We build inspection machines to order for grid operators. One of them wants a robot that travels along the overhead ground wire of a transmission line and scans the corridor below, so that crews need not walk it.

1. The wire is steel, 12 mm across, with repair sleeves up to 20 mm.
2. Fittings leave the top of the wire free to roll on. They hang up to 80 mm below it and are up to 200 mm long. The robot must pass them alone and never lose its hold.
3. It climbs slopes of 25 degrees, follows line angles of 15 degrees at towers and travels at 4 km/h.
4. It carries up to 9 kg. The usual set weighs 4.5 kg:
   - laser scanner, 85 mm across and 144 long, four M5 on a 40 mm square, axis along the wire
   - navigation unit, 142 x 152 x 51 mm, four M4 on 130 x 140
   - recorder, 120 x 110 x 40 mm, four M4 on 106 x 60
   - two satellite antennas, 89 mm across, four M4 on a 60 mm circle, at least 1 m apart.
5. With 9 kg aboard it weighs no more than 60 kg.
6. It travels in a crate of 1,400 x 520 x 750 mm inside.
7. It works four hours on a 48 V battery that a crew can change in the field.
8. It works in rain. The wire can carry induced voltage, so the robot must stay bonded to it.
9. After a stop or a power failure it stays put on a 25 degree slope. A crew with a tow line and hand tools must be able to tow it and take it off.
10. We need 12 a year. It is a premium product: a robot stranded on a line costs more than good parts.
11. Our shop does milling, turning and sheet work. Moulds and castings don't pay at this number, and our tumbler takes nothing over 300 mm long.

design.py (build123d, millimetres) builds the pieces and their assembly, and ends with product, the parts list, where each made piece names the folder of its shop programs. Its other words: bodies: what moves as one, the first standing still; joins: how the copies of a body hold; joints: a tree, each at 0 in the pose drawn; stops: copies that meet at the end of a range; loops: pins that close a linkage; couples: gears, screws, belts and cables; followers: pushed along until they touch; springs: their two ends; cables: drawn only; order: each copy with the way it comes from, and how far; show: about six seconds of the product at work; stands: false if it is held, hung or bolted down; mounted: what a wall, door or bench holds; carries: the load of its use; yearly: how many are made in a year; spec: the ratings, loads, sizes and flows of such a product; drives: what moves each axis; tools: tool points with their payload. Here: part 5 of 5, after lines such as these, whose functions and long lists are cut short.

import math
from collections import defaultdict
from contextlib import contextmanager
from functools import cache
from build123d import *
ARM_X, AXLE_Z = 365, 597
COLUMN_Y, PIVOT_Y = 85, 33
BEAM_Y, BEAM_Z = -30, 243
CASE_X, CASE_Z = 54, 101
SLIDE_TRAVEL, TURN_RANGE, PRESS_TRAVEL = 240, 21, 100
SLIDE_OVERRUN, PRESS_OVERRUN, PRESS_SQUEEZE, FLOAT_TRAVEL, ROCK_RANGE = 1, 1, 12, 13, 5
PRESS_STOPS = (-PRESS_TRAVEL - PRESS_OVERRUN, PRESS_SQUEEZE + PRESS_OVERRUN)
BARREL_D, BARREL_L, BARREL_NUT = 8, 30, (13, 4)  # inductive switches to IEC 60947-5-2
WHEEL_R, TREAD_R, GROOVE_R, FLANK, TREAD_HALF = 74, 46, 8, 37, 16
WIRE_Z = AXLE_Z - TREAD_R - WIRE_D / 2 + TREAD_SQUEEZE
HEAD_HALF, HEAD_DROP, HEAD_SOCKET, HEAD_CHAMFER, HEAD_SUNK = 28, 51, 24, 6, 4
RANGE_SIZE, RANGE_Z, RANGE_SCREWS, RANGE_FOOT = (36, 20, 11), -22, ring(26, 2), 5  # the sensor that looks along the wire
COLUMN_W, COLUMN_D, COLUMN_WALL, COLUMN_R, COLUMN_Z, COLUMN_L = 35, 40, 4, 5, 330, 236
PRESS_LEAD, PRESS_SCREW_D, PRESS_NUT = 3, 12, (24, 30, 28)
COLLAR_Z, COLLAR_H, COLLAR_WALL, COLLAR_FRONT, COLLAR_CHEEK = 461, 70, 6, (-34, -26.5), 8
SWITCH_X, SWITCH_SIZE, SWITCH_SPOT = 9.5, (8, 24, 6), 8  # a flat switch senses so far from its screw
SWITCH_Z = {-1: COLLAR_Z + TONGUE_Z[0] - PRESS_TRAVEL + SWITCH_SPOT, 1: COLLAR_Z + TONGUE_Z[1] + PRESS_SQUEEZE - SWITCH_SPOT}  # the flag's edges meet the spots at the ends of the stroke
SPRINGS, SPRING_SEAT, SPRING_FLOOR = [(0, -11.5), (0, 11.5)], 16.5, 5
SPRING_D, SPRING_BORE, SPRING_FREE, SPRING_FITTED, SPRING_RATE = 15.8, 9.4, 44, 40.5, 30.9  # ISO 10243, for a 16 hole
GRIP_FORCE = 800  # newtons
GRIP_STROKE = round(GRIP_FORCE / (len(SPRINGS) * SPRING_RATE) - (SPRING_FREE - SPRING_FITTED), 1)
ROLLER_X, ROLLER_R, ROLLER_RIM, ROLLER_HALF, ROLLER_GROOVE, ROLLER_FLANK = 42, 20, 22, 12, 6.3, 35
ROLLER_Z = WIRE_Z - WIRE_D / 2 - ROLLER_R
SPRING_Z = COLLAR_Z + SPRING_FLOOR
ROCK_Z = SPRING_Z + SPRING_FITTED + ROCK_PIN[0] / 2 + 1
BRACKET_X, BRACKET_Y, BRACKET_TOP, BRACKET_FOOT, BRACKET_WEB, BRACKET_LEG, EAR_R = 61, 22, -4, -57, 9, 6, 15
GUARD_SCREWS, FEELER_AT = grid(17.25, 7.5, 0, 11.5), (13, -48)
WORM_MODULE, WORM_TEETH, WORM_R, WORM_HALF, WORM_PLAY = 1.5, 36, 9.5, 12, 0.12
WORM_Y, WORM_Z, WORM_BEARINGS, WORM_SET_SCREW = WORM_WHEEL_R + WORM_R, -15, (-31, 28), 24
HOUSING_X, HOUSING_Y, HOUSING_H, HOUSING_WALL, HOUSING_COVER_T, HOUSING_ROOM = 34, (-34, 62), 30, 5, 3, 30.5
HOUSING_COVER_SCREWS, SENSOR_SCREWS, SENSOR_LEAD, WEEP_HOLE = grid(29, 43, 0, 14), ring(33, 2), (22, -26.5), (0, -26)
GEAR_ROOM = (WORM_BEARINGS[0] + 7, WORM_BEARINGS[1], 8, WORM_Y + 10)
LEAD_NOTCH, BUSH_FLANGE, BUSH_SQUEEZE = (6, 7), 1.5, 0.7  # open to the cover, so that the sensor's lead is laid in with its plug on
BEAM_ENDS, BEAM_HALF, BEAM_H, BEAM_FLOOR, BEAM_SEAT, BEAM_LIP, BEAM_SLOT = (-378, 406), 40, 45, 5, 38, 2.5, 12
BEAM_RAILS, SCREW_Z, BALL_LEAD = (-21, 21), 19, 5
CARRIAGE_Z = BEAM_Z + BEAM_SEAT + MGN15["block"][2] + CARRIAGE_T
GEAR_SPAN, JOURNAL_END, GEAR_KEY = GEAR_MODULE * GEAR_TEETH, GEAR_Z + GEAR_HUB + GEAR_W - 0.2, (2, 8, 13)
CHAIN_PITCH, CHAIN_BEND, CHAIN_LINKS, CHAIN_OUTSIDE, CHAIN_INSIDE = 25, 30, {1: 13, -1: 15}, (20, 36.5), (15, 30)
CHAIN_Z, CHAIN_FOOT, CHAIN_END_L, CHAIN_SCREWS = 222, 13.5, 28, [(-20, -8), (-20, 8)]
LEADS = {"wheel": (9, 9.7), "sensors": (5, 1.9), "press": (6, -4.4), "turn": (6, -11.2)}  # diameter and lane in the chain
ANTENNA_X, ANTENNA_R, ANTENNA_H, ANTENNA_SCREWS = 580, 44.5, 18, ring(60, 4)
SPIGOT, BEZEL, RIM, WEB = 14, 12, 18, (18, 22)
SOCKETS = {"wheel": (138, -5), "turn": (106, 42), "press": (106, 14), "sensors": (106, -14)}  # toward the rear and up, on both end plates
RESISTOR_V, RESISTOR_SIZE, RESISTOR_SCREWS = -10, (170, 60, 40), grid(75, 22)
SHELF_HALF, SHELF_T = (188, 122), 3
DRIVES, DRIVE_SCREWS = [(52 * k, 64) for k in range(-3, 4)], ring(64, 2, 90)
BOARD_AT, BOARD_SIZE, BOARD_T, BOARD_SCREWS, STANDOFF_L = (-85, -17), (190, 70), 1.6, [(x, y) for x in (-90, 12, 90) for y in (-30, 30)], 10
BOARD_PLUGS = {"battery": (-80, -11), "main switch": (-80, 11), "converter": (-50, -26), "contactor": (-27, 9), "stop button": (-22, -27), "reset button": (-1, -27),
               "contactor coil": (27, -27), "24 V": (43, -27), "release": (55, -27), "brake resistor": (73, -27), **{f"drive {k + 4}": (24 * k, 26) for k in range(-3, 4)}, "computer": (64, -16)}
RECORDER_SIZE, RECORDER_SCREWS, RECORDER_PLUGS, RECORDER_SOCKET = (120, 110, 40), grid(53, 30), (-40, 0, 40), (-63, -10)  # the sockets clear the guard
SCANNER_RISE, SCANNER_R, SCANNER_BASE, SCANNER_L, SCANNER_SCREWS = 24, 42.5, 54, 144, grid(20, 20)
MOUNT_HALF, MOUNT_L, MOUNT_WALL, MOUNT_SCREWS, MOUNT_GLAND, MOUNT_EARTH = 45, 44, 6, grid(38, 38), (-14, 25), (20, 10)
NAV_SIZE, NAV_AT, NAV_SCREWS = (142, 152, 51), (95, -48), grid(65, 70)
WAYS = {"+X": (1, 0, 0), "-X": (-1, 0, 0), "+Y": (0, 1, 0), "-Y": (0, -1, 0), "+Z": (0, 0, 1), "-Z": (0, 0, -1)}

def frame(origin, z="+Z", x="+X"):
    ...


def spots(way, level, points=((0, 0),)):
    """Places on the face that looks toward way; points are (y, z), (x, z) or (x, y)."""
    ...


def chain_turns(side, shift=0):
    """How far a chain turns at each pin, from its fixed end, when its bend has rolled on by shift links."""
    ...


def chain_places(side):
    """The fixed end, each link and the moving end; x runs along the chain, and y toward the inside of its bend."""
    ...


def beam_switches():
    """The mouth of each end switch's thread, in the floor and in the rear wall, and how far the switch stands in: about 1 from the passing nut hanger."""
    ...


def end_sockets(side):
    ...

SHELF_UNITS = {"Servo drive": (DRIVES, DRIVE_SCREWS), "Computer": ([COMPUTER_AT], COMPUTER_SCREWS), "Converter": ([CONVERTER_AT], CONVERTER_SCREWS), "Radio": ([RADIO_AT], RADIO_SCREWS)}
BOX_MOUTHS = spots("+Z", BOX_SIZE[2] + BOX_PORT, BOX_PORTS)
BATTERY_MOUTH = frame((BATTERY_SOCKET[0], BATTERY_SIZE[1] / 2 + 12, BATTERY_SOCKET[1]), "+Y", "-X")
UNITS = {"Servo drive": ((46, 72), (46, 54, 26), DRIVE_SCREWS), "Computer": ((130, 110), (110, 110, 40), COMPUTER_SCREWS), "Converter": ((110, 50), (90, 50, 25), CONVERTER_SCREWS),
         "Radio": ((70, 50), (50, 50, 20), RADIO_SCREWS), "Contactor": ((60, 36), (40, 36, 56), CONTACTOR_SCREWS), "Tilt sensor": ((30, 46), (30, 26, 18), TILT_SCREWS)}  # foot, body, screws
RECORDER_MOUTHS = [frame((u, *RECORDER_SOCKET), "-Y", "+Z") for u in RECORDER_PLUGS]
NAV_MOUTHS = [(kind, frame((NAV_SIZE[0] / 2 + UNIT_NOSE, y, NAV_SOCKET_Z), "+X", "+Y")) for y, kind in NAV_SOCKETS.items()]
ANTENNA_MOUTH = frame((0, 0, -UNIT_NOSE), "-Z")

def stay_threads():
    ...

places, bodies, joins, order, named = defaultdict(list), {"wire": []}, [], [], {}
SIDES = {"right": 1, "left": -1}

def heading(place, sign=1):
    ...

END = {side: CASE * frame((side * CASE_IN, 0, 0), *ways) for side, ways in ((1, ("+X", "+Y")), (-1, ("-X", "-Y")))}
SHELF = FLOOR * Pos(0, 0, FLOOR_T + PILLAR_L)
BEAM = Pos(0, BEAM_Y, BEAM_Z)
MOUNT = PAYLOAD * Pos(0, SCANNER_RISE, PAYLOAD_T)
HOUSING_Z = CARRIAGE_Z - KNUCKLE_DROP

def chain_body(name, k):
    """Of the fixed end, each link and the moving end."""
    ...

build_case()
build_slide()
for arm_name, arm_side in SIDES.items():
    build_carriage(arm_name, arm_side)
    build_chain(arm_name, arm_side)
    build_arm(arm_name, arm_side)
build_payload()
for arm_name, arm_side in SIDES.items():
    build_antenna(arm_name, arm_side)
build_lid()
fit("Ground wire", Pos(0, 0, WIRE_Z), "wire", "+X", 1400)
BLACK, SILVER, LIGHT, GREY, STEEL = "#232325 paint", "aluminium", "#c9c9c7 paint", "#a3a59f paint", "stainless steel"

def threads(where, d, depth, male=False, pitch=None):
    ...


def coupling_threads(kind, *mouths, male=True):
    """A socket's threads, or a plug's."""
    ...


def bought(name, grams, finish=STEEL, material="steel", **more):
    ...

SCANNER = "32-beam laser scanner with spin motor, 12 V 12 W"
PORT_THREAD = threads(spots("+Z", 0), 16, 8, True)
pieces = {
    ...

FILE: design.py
    "Angle sensor": bought("absolute magnetic angle sensor, 14 bit, 5 V, potted, with brass inserts", 6, "black plastic", "PBT", threads=threads(spots("-Z", 0, SENSOR_SCREWS), 3, 4)),
    "Distribution box": bought("passive sensor box with six M8 sockets and a 12-pole M8 trunk, IP67", 50, "black plastic", "PA6", threads=coupling_threads("M8", *BOX_MOUTHS)),
    "Stop button": bought("emergency stop button 22 mm, latching, three break contacts 60 V 3 A, IP65", 45, "#d0202c plastic", "PA6", threads=threads(spots("+Z", 0), 22, 16, True)),
    "Main switch": bought("main switch 22 mm, 60 V 25 A, IP65", 50, "black plastic", "PA6", threads=threads(spots("+Z", 0), 22, 16, True)),
    "Reset button": bought("push button 16 mm, one make contact 60 V 1 A, IP65", 15, "#2058a8 plastic", "PA6", threads=threads(spots("+Z", 0), 16, 12, True)),
    "Switch nut": bought("panel nut M22 x 1", 4, "black plastic", "PA6", threads=threads(spots("+Z", 4), 22, 4)),
    "Radio aerial": bought("stub aerial 2.4 GHz, M16 bulkhead", 30, "black plastic", "ABS", threads=PORT_THREAD),
    "Breather vent": bought("pressure vent M16 x 1.5", 8, "black plastic", "PA6", threads=PORT_THREAD),
    "Charging socket": bought("charging socket 2 pole 60 V 10 A with cap, M16", 25, "#2058a8 plastic", "PA6", threads=PORT_THREAD),
    "Battery": bought("lithium battery pack 48 V 25 Ah with fuse, self-resetting protection board, thermistor, handle and M17 socket", 9000, "#23406e plastic", "ABS", threads=coupling_threads("M17", BATTERY_MOUTH)),
    "Contactor": bought("sealed DC contactor, breaks 50 A at 450 V DC either way, coil 48 V 2 W, with mirror contact", 190, "black plastic", "PA6"),
    "Fan": bought("fan 80 x 25, 24 V 2 W, IP55", 85, "black plastic", "PBT"),
    "Servo drive": bought("CAN servo drive 60 V 10 A, 20 A peak, with brake output and safe torque off", 110, "#303438 paint", "aluminium"),
    "Computer": bought("fanless industrial computer 12 V 15 W with CAN, Ethernet and digital inputs and outputs, starts when power returns", 650, "#44484c paint", "aluminium"),
    "Converter": bought("isolated converter 48 V to 24 V, 12 V and 5 V, 120 W", 260, SILVER, "aluminium"),
    "Radio": bought("wireless LAN bridge 12 V 5 W", 90, "#303438 paint", "aluminium"),
    "Brake resistor": bought("brake chopper with finned resistor 56 V 300 W in moving air and thermal switch", 520, "#b89440 paint", "aluminium", threads=threads(spots("+Z", 0, RESISTOR_SCREWS), 4, 9)),
    "Tilt sensor": bought("two-axis tilt sensor, CAN, 12 V", 45, "black plastic", "ABS"),
    "Recorder": bought("control and storage computer 12 V 10 W", 520, BLACK, "aluminium", threads=threads(spots("+Z", 0, RECORDER_SCREWS), 4, 10) + coupling_threads("M12", *RECORDER_MOUTHS)),
    "Navigation unit": bought("GNSS and inertial navigation unit 12 V 4 W", 520, BLACK, "aluminium", threads=threads(spots("-Y", -NAV_SIZE[1] / 2, stay_threads()), 3, 8) + [t for socket in NAV_MOUTHS for t in coupling_threads(*socket)]),
    "Antenna": bought("GNSS antenna 3.5 inch with TNC socket", 190, "#a08a5e plastic", "ABS", threads=threads(spots("-Z", 0, ANTENNA_SCREWS), 4, 8) + coupling_threads("TNC", ANTENNA_MOUTH)),
    "Scanner base": bought(SCANNER, 400, "#8d8d90 paint", "aluminium", threads=threads(spots("-Z", 0, SCANNER_SCREWS), 5, 10)),
    "Scanner head": bought(SCANNER, 590, "#8d8d90 paint", "aluminium"),
    "Scanner window": bought(SCANNER, 10, "#4f6e40 plastic", "glass"),
    "Ground wire": bought("steel ground wire 12 mm with a repair sleeve", 900, "#58565a paint"),  # a length of the line that the robot hangs on, and no part of it
}
pieces["Guard plate"]["flexible"] = True


def hinge(name, on, moves, at, axis, **more):
    return {"name": name, "type": "hinge", "on": on, "moves": moves, "at": list(at), "axis": list(WAYS[axis]), **more}


def slide(name, on, moves, at, axis, span, **more):
    return {**hinge(name, on, moves, at, axis), "type": "slide", "range": span, **more}


def driven(joint, motor, k, rated, peak, speed, **more):
    return {"joint": joint, "by": [f"{motor}-{k}", f"{motor} shaft-{k}"], "rated": rated, "peak": peak, "speed": speed, **more}


SCREW_AT = (0, BEAM_Y, BEAM_Z + SCREW_Z)
joints = [
    slide("travel", "wire", "chassis", (0, 0, WIRE_Z), "-X", [0, 280], lifts_off=True),
    hinge("slide screw", "chassis", "slide screw", SCREW_AT, "+X"),
    hinge("slide motor", "chassis", "slide motor", (BEAM_ENDS[0], BEAM_Y, SCREW_AT[2] - GEAR_SPAN), "+X"),
    hinge("scan", "chassis", "scanner head", (MOUNT * Pos(0, 0, MOUNT_L + SCANNER_BASE)).position, "+X"),
]

couples = [
    {"follows": "slide screw", "drive": "right slide", "ratio": 360 / BALL_LEAD, "between": ["Ball screw-1", "Ball nut-1"], "unit": True},
    {"follows": "left slide", "drive": "slide screw", "ratio": BALL_LEAD / 360, "between": ["Ball nut-2", "Ball screw-1"], "unit": True},
    {"follows": "slide motor", "drive": "slide screw", "ratio": -1, "between": ["Slide gear-2", "Slide gear-1"]},
    {"follows": "travel", "drive": "right wheel", "friction": True, "ratio": math.radians(TREAD_R), "between": ["Ground wire-1", "Tread-1"]},
]
# Slide, one motor for both arms: 0.11 N m x 14 x 0.75 through a 5 mm lead at 0.9, shared between them. Turn: 0.032 N m x 86 x 0.7, held to 0.85 N m, x 36 x 0.4.
# Press: 0.08 N m x 21 x 0.75 through a 3 mm lead at 0.33 is 870 N. Its springs give 216 N at first touch and 62 N a mm, and the controller reads the force from the stroke.
# 800 N, at 9.4 mm of the springs, is the grip of a wheel that stands; tread and collar give 1.4 more. Where the wire lies past the bracket's rock, the stroke is cut by 1 mm a degree.
# A wheel rolls at 250 N, and at up to 400 N (3 mm) on steep slopes; its drive is not enabled beyond that stroke.
# So 10 mm of float are always left in rolling: the 20 mm sleeve takes 9.2, and raises the force to 970 N while it passes.
# In a step the brake of the wheel that grips holds the whole robot on the slope.
# Wheel: 0.32 N m x 26 x 0.81; 231 rpm on the 92 mm tread is 4 km/h. Down 25 degrees up to 277 W come back to the 300 W resistor; on steeper slopes it is held to 3 km/h.
# Obstacles: the leading range sensor sees a fitting 1 m ahead, and the robot slows from 4 km/h within 0.5 m, downhill too. It goes on at 50 mm/s, from which it stops
# within 1.2 mm of a feeler's signal; the leaf has 1.8 left. What lies too near the wire for the feeler meets the wheel at that crawl, and the drive's current tells of it.
# Interlock, by the presses' strokes, the slide's encoder and the tilt sensor: a press opens only while the other one grips, and slide and press move only while the open
# wheel keeps a tenth of the weight. With the full payload the centre of mass is 78 to the right and 325 under the wire, so with the scanner uphill an open left wheel needs
# half a spacing of (78 + 325 tan slope) / 0.8: the full stroke to 4 degrees, 230 at 18 and 332 at 30. Both open only to hang the robot up or take it off, with the arms apart.
# Rescue without power, by a 3 mm key in the motors' tails: with a tow line on, the screw behind each motor cover's plug lifts that wheel's brake, and the slide's frees the arms.
# With the arms apart and straight, a driver reaches up through each worm housing and winds the press down, 7 turns a mm; 33 mm from rolling let the wire out.
drives = [driven("right slide", "Slide motor", 1, 500, 1100, 30, brake=True), {"joint": "scan", "by": ["Scanner base-1", "Scanner head-1"], "rated": 0.05, "peak": 0.1, "speed": 3600}]
stops, springs, followers, loops = [], [], [], []
for k, (name, side) in enumerate(SIDES.items(), 1):
    x = side * ARM_X
    joints += [
        slide(f"{name} slide", "chassis", f"{name} carriage", (x, BEAM_Y, BEAM_Z + BEAM_SEAT), "-X" if side > 0 else "+X", [-SLIDE_OVERRUN, SLIDE_TRAVEL + SLIDE_OVERRUN]),
        hinge(f"{name} turn", f"{name} carriage", f"{name} arm", (x, PIVOT_Y, CARRIAGE_Z), "+Z", range=[-TURN_RANGE, TURN_RANGE]),
        hinge(f"{name} worm", f"{name} carriage", f"{name} worm", (x, PIVOT_Y + WORM_Y, HOUSING_Z + WORM_Z), "+X"),
        hinge(f"{name} wheel", f"{name} arm", f"{name} wheel", (x, 0, AXLE_Z), "-Y"),
        slide(f"{name} press", f"{name} arm", f"{name} collar", (x, COLUMN_Y, COLLAR_Z), "+Z", list(PRESS_STOPS)),
        hinge(f"{name} press screw", f"{name} arm", f"{name} press screw", (x, COLUMN_Y, COLUMN_Z), "+Z"),
        slide(f"{name} float", f"{name} collar", f"{name} shoe", (x, 0, ROCK_Z), "+Z", [-FLOAT_TRAVEL, 0]),
        hinge(f"{name} rock", f"{name} shoe", f"{name} bracket", (x, 0, ROCK_Z), "-Y", range=[-ROCK_RANGE, ROCK_RANGE], after={f"{name} press": -PRESS_TRAVEL}, holds_by="load"),
        *(hinge(f"{name} {end} roller", f"{name} bracket", f"{name} {end} roller", (x + dx, 0, ROLLER_Z), "-Y") for end, dx in (("front", ROLLER_X), ("rear", -ROLLER_X))),
    ]
    couples += [
        {"follows": f"{name} worm", "drive": f"{name} turn", "ratio": WORM_TEETH, "between": [f"Worm-{k}", f"Worm wheel-{k}"]},
        {"follows": f"{name} press screw", "drive": f"{name} press", "ratio": -360 / PRESS_LEAD, "between": [f"Press screw-{k}", f"Press nut-{k}"], "unit": True},
    ]
    drives += [driven(f"{name} wheel", "Wheel motor", k, 6.7, 13, 1385, brake=True), driven(f"{name} press", "Press motor", k, GRIP_FORCE, 1000, 14), driven(f"{name} turn", "Turn motor", k, 12, 20, 10)]
    stops += [{"joint": f"{name} {joint}", "at": at, "between": between} for joint, ends, between in (
        ("float", (-FLOAT_TRAVEL, 0), [f"Rocker shoe-{k}", f"Press collar-{k}"]), ("rock", (-ROCK_RANGE, ROCK_RANGE), [f"Roller bracket-{k}", f"Press collar-{k}"]),
        ("turn", (-TURN_RANGE, TURN_RANGE), [f"Arm base-{k}", *named[name, "stop pin"]]), ("slide", [-SLIDE_OVERRUN], [f"Nut hanger-{k}", named[name, "stops"][0]]),
        ("slide", [SLIDE_TRAVEL + SLIDE_OVERRUN], [f"Ball nut-{k}", named[name, "stops"][1]]), ("press", PRESS_STOPS, [f"Press collar-{k}", f"Column-{k}"])) for at in ends]
    followers.append({"joint": f"{name} float", "between": [named[f"{name} front roller"][0], "Ground wire-1"], "toward": 1})
    springs += [{"copy": spring, "from": [f"{name} collar", [x, y, SPRING_Z]], "to": [f"{name} bracket", [x, y, SPRING_Z + SPRING_FITTED]]} for spring, (_, y) in zip(named[name, "springs"], SPRINGS)]
    *links, moving_end = chain_places(side)[1:]
    pin_axis = "+Z" if side > 0 else "-Z"
    joints += [hinge(f"{name} chain {n}", chain_body(name, n), chain_body(name, n + 1), link.position, pin_axis, range=[-1 - turn, CHAIN_BEND + 1 - turn], limp=True)
               for n, (link, turn) in enumerate(zip(links, chain_turns(side)))]
    loops.append({"between": [chain_body(name, CHAIN_LINKS[side]), f"{name} carriage"], "at": list(moving_end.position), "axis": list(WAYS[pin_axis])})


def slide_to(shift):
    stroke = min(2 * CHAIN_PITCH * shift, SLIDE_TRAVEL)
    bends = {f"{name} chain {n}": chain_turns(side, stroke / 2 / CHAIN_PITCH)[n] - chain_turns(side)[n] for name, side in SIDES.items() for n in range(1, CHAIN_LINKS[side] - 1)}
    return {"move": {"right slide": stroke, "right wheel": round(math.degrees(stroke / TREAD_R), 1), **bends}, "seconds": 0.18, "steady": True}


show = [
    {"move": {"left press": GRIP_STROKE}, "seconds": 0.25},
    *(slide_to(shift) for shift in range(1, 6)),
    {"move": {"right press": -PRESS_TRAVEL}, "seconds": 0.6},
    *(slide_to(shift) for shift in range(4, -1, -1)),
    *({"move": {"right turn": angle}, "seconds": 0.3} for angle in (8, 0)),
    {"move": {"right press": GRIP_STROKE}, "seconds": 0.6},
    {"move": {"left press": -PRESS_TRAVEL}, "seconds": 0.6},
    *({"move": {"left turn": angle}, "seconds": 0.3} for angle in (-8, 0)),
    {"move": {"left press": 0}, "seconds": 0.6},
    {"move": {"right press": 0}, "seconds": 0.25},
    {"move": {"right wheel": 340, "left wheel": 340}, "seconds": 1.6},
]
for k, step in enumerate(show, 1):
    step["move"]["scan"] = round(360 * sum(before["seconds"] for before in show[:k]))


def cable(d, *way):
    """A name changes the body; a point may end in the way that the cable runs there, or else it runs on smoothly."""
    body, points = "chassis", []
    for step in way:
        if isinstance(step, str):
            body = step
        else:
            points.append((body, Vector(*step[:3]), step[3:]))
    through = []
    for k, (body, at, side) in enumerate(points):
        legs = [(b[1] - a[1]).normalized() for a, b in zip(points, points[1:])][max(k - 1, 0):k + 1]
        run = (legs[0] + legs[-1]).normalized() if not side else Vector(WAYS[side[0]] if isinstance(side[0], str) else side[0])
        through.append([body, [round(v, 1) for v in at], [round(v, 3) for v in run]])
    return {"d": d, "finish": "black rubber", "through": through}


def leaving(place, sign=1):
    return (*place.position, heading(place, sign))


def entering(place):
    return leaving(place, -1)


SHELF_Z = SHELF.position.Z + SHELF_T


def board_plug(name, side):
    return (*(SHELF * Pos(*BOARD_AT, STANDOFF_L + BOARD_T + 12) * Pos(*BOARD_PLUGS[name])).position, side)


def unit_plug(unit, k, row, along=0):
    """On top of a unit's front (-1) or rear (1) row of plugs."""
    (x, y), (_, w, h) = SHELF_UNITS[unit][0][k], UNITS[unit][1]
    return CASE_X + x + along, BEAM_Y + y + row * (w / 2 - 6), SHELF_Z + h + 5


def arch(d, start, end, top):
    """Up from one plug and down onto another."""
    return cable(d, (*start[:3], "+Z"), ((start[0] + end[0]) / 2, (start[1] + end[1]) / 2, top), (*end[:3], "-Z"))


def outward_from(x, side):
    """Lays points whose first number is how far outward of x they lie; a way toward +X stands for outward too."""
    turned_round = {"+X": "-X", "-X": "+X"} if side < 0 else {}
    return lambda u, y, z, *way: (x + side * u, y, z, *(turned_round.get(w, w) for w in way))


def chain_lead(name, side, lead, *beyond):
    """From its plug on the end plate round the guard and through the chain."""
    (d, lane), start, links = LEADS[lead], named[name, lead, "case"], chain_places(side)
    along = lambda place, x, way="+X": leaving(Pos(0, 0, lane) * place * frame((x, 0, 0), way, "+Y"))
    mouth = along(links[0], -CHAIN_END_L)
    crown = outward_from(CASE_X, side)(LOOPS[lead], (start.position.Y + mouth[1]) / 2, (start.position.Z + mouth[2]) / 2)
    inside = [step for k, link in enumerate(links[1:-1], 1) for step in (chain_body(name, k), along(link, CHAIN_PITCH / 2))]
    return cable(d, leaving(start), crown, mouth, *inside, f"{name} carriage", along(links[-1], -CHAIN_END_L, "-X"), *beyond)


def arm_cables(name, side):
    carriage, arm, collar, bracket = (f"{name} {part}" for part in ("carriage", "arm", "collar", "bracket"))
    out, at, ports = outward_from(side * ARM_X, side), outward_from(side * ARM_X, 1), [entering(port) for port in named[name, "ports"]]
    trunk, angle = ports[4:6][::-side]
    switch_y, sensor_y, sensor_z, feeler_z = COLUMN_Y + COLUMN_D / 2 + SWITCH_SIZE[2] / 2, PIVOT_Y + SENSOR_LEAD[0], HOUSING_Z + SENSOR_LEAD[1], ROLLER_Z + FEELER_AT[1]
    to_turn = [at(96, 114, 210), at(124, 134, 240, "+Z")] if side > 0 else [at(-54, 131, 213, "+Y"), at(-24, 155, 220, "+X"), at(50, 150, 238), at(100, 142, 258)]
    loops = [out(50, 150, feeler_z - 4), out(50, 192, feeler_z - 32, "-Z")], [out(-22, 140, feeler_z), out(12, 168, feeler_z - 6), out(36, 194, feeler_z - 36, "-Z")]
    feelers = [cable(3, bracket, out_at(BRACKET_X + BARREL_NUT[1] - 0.3 - BARREL_L, FEELER_AT[0], feeler_z, "-X"), out_at(22, 26, feeler_z, "+Y"), collar, out_at(42, 52, feeler_z),
                     out_at(44, 100, feeler_z, "+Y"), *loop, arm, port)
               for out_at, loop, port in zip((out, outward_from(side * ARM_X, -side)), loops, ports[2:4][::side])]
    return [
        chain_lead(name, side, "wheel", out(78, 110, 275, "+Z"), arm, out(46, 126, 372), out(30, 132, 452), entering(named[name, "wheel"])),
        chain_lead(name, side, "sensors", out(68, 122, 230), out(84, 170, 248), out(58, 212, 272), arm, trunk),
        chain_lead(name, side, "press", out(84, 106, 217, "+X"), out(106, 108, 240, "+Z"), out(90, 116, 262), arm, entering(named[name, "press"])),
        chain_lead(name, side, "turn", *to_turn, entering(named[name, "turn"])),
        cable(3, carriage, at(-11, PIVOT_Y + 15, sensor_z - 0.5), at(GEAR_ROOM[0] + BUSH_FLANGE, sensor_y, sensor_z, "-X"), at(-HOUSING_X - 4, sensor_y, sensor_z, "-X"), at(-56, 62, 234, "+Z"), at(-62, 104, 284), arm,
              at(-42, 160, 304), (angle[0] - 12, 178, 298), angle),
        cable(3, arm, at(SWITCH_X, switch_y, SWITCH_Z[1] - 12, "-Z"), at(16, switch_y - 1.2, 460, "-Z"), at(16, switch_y - 1.2, 375, "-Z"), at(14, 118, 365, "+Y"), at(-3, 166, 364), ports[1]),
        cable(3, arm, at(SWITCH_X, switch_y, SWITCH_Z[-1] + 12, "+Z"), at(18.5, switch_y + 2, SWITCH_Z[-1] + 21, "+X"), at(27.5, switch_y, SWITCH_Z[-1] + 12, "-Z"), at(24, 124, 368), at(16, 166, 364), ports[0]),
        *feelers,
        cable(3, arm, out(HEAD_HALF + RANGE_SIZE[2] / 2, COLUMN_Y + RANGE_SIZE[0] / 2, AXLE_Z + RANGE_Z, "+Y"), out(32, 118, 556), out(28, 117, 500, "-Z"), out(28, 117, 440, "-Z"),
              out(34, 119, 368), out(30, 124, 330), out(27, 152, 311, "+Y"), out(14, 169, 309, "-X"), ports[6]),
    ]


def socket_back(side, lead):
    return leaving(END[side] * Pos(*end_sockets(side)[lead], WEB[1] - 8), -1)


def case_leads(side):
    """From the sockets' backs to an arm's three drives; the turn's drive also reads the arm's sensors."""
    out, back = outward_from(CASE_X, side), {lead: socket_back(side, lead) for lead in SOCKETS}
    drive = lambda k, along=0: unit_plug("Servo drive", 3 + side * k, 1, side * along)
    return [cable(LEADS["wheel"][0], back["wheel"], out(165, 110, 104), out(110, 108, 145), out(68, 90, 157), (*drive(1), "-Y")),
            cable(LEADS["press"][0], back["press"], out(195, 80, 134), out(135, 84, 150), (*drive(2), "-Y")),
            cable(LEADS["turn"][0], back["turn"], out(185, 80, 155), (*drive(3), "-Y")),
            cable(LEADS["sensors"][0], back["sensors"], out(207, 66, 112, "+Z"), out(202, 60, 142), out(abs(drive(3, 14)[0] - CASE_X), *drive(3)[1:], "-X"))]


def drive_cables():
    supply = [arch(4.5, board_plug(f"drive {k + 1}", "+Z"), unit_plug("Servo drive", k, -1), SHELF_Z + 47) for k in range(len(DRIVES))]
    bus = [arch(3, unit_plug("Servo drive", k, -1, 12), unit_plug("Servo drive", k + 1, -1, -12), SHELF_Z + 44) for k in range(len(DRIVES) - 1)]
    return supply + bus


LOOPS = {"wheel": 365, "sensors": 352, "press": 340, "turn": 326}  # how far from the case's middle each lead turns back
NAV_PLUG = named["navigation"]
RECORDER_PLUG = [entering(place) for place in named["recorder"]]
BEAM_SWITCH = [leaving(BEAM * mouth * Pos(0, 0, BARREL_L - reach)) for mouth, reach in beam_switches()]
SWITCH_PLUG = [entering(named["left", "switches", "case"] * Pos(u, 0)) for u in (2.2, -2.2)]  # both leads are wired into one plug

# Supply rails
#   48 V, 20 A    battery, main switch, fuse F1 on the power board; charged through the socket on the left end
#   48 V drives   the same through the contactor: seven servo drives (10 A, 20 A peak, held to 18 A in all) and the brake chopper. The stop button's first
#                 contact charges this rail through the PTC R2, which shuts itself off into a short
#   48 V, 2 A     fuse F3, from the drives' rail, so that nothing closes on empty capacitors: the stop button's second contact feeds the coils of the contactor
#                 and of K1. K1 holds itself; it is set, through the contactor's mirror contact, by the reset button or by K2, which the computer pulses
#   48 V, 5 A     fuse F2, to the converter, which stays on after a stop
#   24 V, 2 A     converter: fans, and through the drives' CAN lead their logic, the switches and the range sensors
#   24 V release  the same through the stop button's third contact and K1: the three brakes, and safe torque off of all drives
#   12 V, 5 A     converter: computer, radio, tilt sensor and, through the right gland, recorder, scanner and navigation unit
#   5 V           each drive: its encoder and the angle sensor
# Drives, from the left
#   1, 2, 3       left turn (motor, encoder), left press (motor, encoder), left wheel (motor, brake, encoder): each by its own plug and lead through the left chain
#   4             slide (motor, brake, encoder) and the beam's two end switches: by two plugs on the left end plate
#   5, 6, 7       right wheel, press and turn, through the right chain
#   1, 7          also read each arm's box by a fourth lead: angle sensor, two end switches of the press, two feelers, range sensor
# Plugs; no two on an end plate are alike, and each drive's peak current is set to its motor's
#   wheel         M17 hybrid, 250 V 20 A, for 10 A
#   turn, press   M16 of 12 and of 14 poles, 60 V 3 A, for 0.6 and 1.6 A
#   slide         M16 of 19 poles, 60 V 3 A, two poles a phase, for 3.5 A
#   sensors       M12, A-coded; the beam's switches M12, B-coded: 24 V at most
# The stop button takes the release away, so the spring brakes close and the drives lose their torque whatever the wheels feed back, and drops the contactor.
# Screws and worms hold the rest. While it is latched, neither reset works. After a cut by the pack's protection the computer starts again by itself, finds the
# release gone and, on an order by radio, resets. The resistor's thermal switch is an input of the computer, which halts on the brakes until it has cooled.
# Bonding: the conductive tread, the hub with its conversion coat, the boss and the shaft lead to the brush, and the wheel lead's earth core from there to the case.
# The computer reads the drives and the tilt sensor over CAN
# The ties that hold the outside runs and loops are left out
cables = [
    *(c for name, side in SIDES.items() for c in arm_cables(name, side) + case_leads(side)),
    *drive_cables(),
    # battery, charging socket, main switch, contactor, stop and reset buttons, brake chopper
    cable(7, leaving(named["battery"]), (-84, 50, 92), (-92, -60, 92), (-116, -114, 92), (-150, -127, 118), (-152, -112, 156), (-131, -76, 175), board_plug("battery", "-Z")),
    cable(5, (-175, -165, 61, "+X"), (-110, -162, 52), (-80, -100, 80), (-74, 40, 83), (*(named["battery"].position - (0, 0, 5)), "+X")),
    cable(7, (-147, 106, 131, "+X"), (-119, 88, 143), (-130, 48, 164), (-124, -5, 176), board_plug("main switch", "-Z")),
    cable(7, (62, -134, 76, "-Y"), (46, -172, 98), (14, -170, 144), (2, -135, 165), (-32, -62, 176.5), board_plug("contactor", "-Z")),
    cable(4, (84, -134, 79, "+Z"), (66, -164, 106), (30, -160, 142), (16, -125, 160), (6, -92, 167), board_plug("contactor coil", "-Z")),
    cable(5, (255, -166, 131, "-X"), (60, -182, 140), (-20, -170, 160), (-50, -130, 172), (-56, -92, 168), board_plug("stop button", "-Z")),
    cable(4, (-157, -140, 106, "+X"), (-134, -160, 122), (-104, -160, 156), (-70, -135, 177), (-34, -96, 174), board_plug("reset button", "-Z")),
    cable(5, (-159, -115, 72, "-Y"), (-135, -172, 80), (0, -180, 100), (76, -172, 128), (86, -140, 160), (62, -90, 168), board_plug("brake resistor", "-Z")),
    # converter to the board and back, to radio, computer, drives and fans, and the release to the drives
    arch(4.5, board_plug("converter", "+Z"), unit_plug("Converter", 0, 1, -10), 170),
    arch(3, unit_plug("Converter", 0, 1, 32), board_plug("24 V", "-Z"), 170),
    cable(3, board_plug("release", "+Z"), (44, -42, 166), (*unit_plug("Servo drive", 3, -1, 6), "-Z")),
    arch(4, unit_plug("Converter", 0, -1, 30), unit_plug("Radio", 0, -1, -10), 177),
    cable(4, (*unit_plug("Converter", 0, -1, 15), "+Z"), (-16, -140, 175.5), (70, -126, 176), (108, -119, 168.5, "+X")),
    cable(4, (*unit_plug("Converter", 0, 1, -32), "+Z"), (-90, -76, 176), (-104, -10, 176), (*unit_plug("Servo drive", 0, -1, -12), "-Z")),
    cable(3, (*unit_plug("Converter", 0, -1, -30), "+Z"), (-84, -150, 168), (-90, -163, 140, "-Z"), (-100, -150, 60), (-104, -120, 36, "+Y")),
    cable(3, (-114, -40, 36, "+Y"), (-114, -20, 36, "+Y")),
    # computer to the board (remote reset, release, thermal switch), radio, aerial, CAN, tilt sensor and payload
    cable(4, board_plug("computer", "+Z"), (52, -61, 163), (80, -67, 165), (106, -84, 171), (122, -116, 168.5, "-Y")),
    cable(4, (108, -21, 168.5, "-X"), (84, -50, 174), (70, -82, 172), (*unit_plug("Radio", 0, 1, 10), "-Z")),
    cable(3, (*unit_plug("Radio", 0, 1, -10), "+Z"), (52, -86, 175), (85, -30, 179), (110, -8, 176), (200, -5, 176), (250, 70, 165), (283, 105, 146, "+X")),
    cable(3, (206, -21, 168.5, "+X"), (224, -8, 172), (*unit_plug("Servo drive", 6, -1, 12), "-Z")),
    cable(4, (206, -119, 168.5, "+X"), (254, -90, 140), (252, -50, 80), (239, -37, 41, "-Z")),
    cable(6, (212, -60, 150, "+X"), (252, -20, 135), (250, 60, 76), (282, 105, 61, "+X"), (318, 105, 61, "+X"), (368, 80, 44), (396, 40, 30), RECORDER_PLUG[2]),
    # slide motor and the beam's two switches
    cable(6, leaving(named["slide"]), (-274, -21, 122), (-298, 10, 120), (-282, 35, 142), entering(named["left", "slide", "case"])),
    cable(4, BEAM_SWITCH[0], (320, -26, 205.5, "-Y"), (312, -54, 210), (255, -64, 234), (200, -64, 240.5, "-X"), (-222, -64, 240.5, "-X"), (-270, -72, 194, "-Z"), SWITCH_PLUG[0]),
    cable(4, BEAM_SWITCH[1], (41, 37, 261, "-X"), (22, 24, 250), (8, 4, 239), (-8, -38, 239.5), (-45, -58, 240.5, "-X"), (-222, -58, 240.5, "-X"), (-270, -66, 194, "-Z"), SWITCH_PLUG[1]),
    cable(6, socket_back(-1, "slide"), (-130, 38, 155.5, "+X"), (25, 34, 157, "+X"), (*unit_plug("Servo drive", 3, 1, -8), "+Y")),
    cable(4, socket_back(-1, "switches"), (-154, -54, 149, "+Y"), (-150, 8, 153, "+Y"), (-128, 27, 154.5, "+X"), (36, 27, 154.5, "+X"), (*unit_plug("Servo drive", 3, 1, 8), "+Y")),
    # antennas
    cable(5, leaving(named["left", "antenna"]), (-571, -30, 322), (-545, -34, 298), (-502, -44, 282), (-440, -52, 267), (-400, -82, 250), (-300, -100, 228), (-202, -150, 211),
          (-135, -200, 192), (-82, -220, 170), (-21, -220, 145), (69, -220, 125), (186, -220, 108), (272, -226, 82), (355, -232, 50), (392, -190, 22), (412, -115, 5), (430, -40, 3),
          (448, 0, 30), (440, 22, 85), (480, 21, 145), (552, 6, 184), (574, -28, 198), entering(NAV_PLUG[2])),
    cable(5, leaving(named["right", "antenna"]), (580, -36, 325), (581, -66, 296), (580, -88, 250), (572, -111, 212), entering(NAV_PLUG[0])),
    # navigation unit and scanner to the recorder, each with its spare loop
    cable(6, leaving(NAV_PLUG[1]), (620, -85, 217), (632, -88, 252), (612, -88, 290), (570, -85, 323), (535, -80, 321), (503, -70, 288), (474, -56, 246), (455, -8, 236),
          (455, 22, 195), (468, 30, 120), (458, 34, 62), (412, -2, 32), RECORDER_PLUG[1]),
    cable(5, (393, BEAM_Y - 1, 124, "-X"), (374, -66, 111, "-Y"), (374, -98, 111, "-Y"), (396, -126, 124), (436, -128, 150), (490, -132, 161), (548, -142, 163), (584, -130, 195), (592, -108, 240),
          (586, -100, 285), (558, -100, 310), (528, -100, 282), (533, -98, 240), (570, -98, 205), (590, -100, 160), (582, -100, 104), (553, -100, 58), (491, -100, 35), (430, -92, 28),
          RECORDER_PLUG[0]),
]

product = {
    "name": "Power line inspection robot with laser scanner",
    "yearly": 12,
    "pieces": pieces,
    "bodies": bodies,
    "joins": joins,
    "joints": joints,
    "couples": couples,
    "drives": drives,
    "stops": stops,
    "springs": springs,
    "followers": followers,
    "loops": loops,
    "cables": cables,
    "order": order,
    "tools": [{"on": "Scanner block-1", "at": list((MOUNT * Pos(0, 0, MOUNT_L)).position), "payload_kg": 4.5}],  # the rating is 9 kg, half of which is the scanning set as drawn
    "show": show,
    "carries": [{"on": ["Payload plate-1"], "newtons": 45}],
    "stands": False,
    "mounted": ["Ground wire-1"],
    "spec": {"grams": 50000, "volts": 48},
}
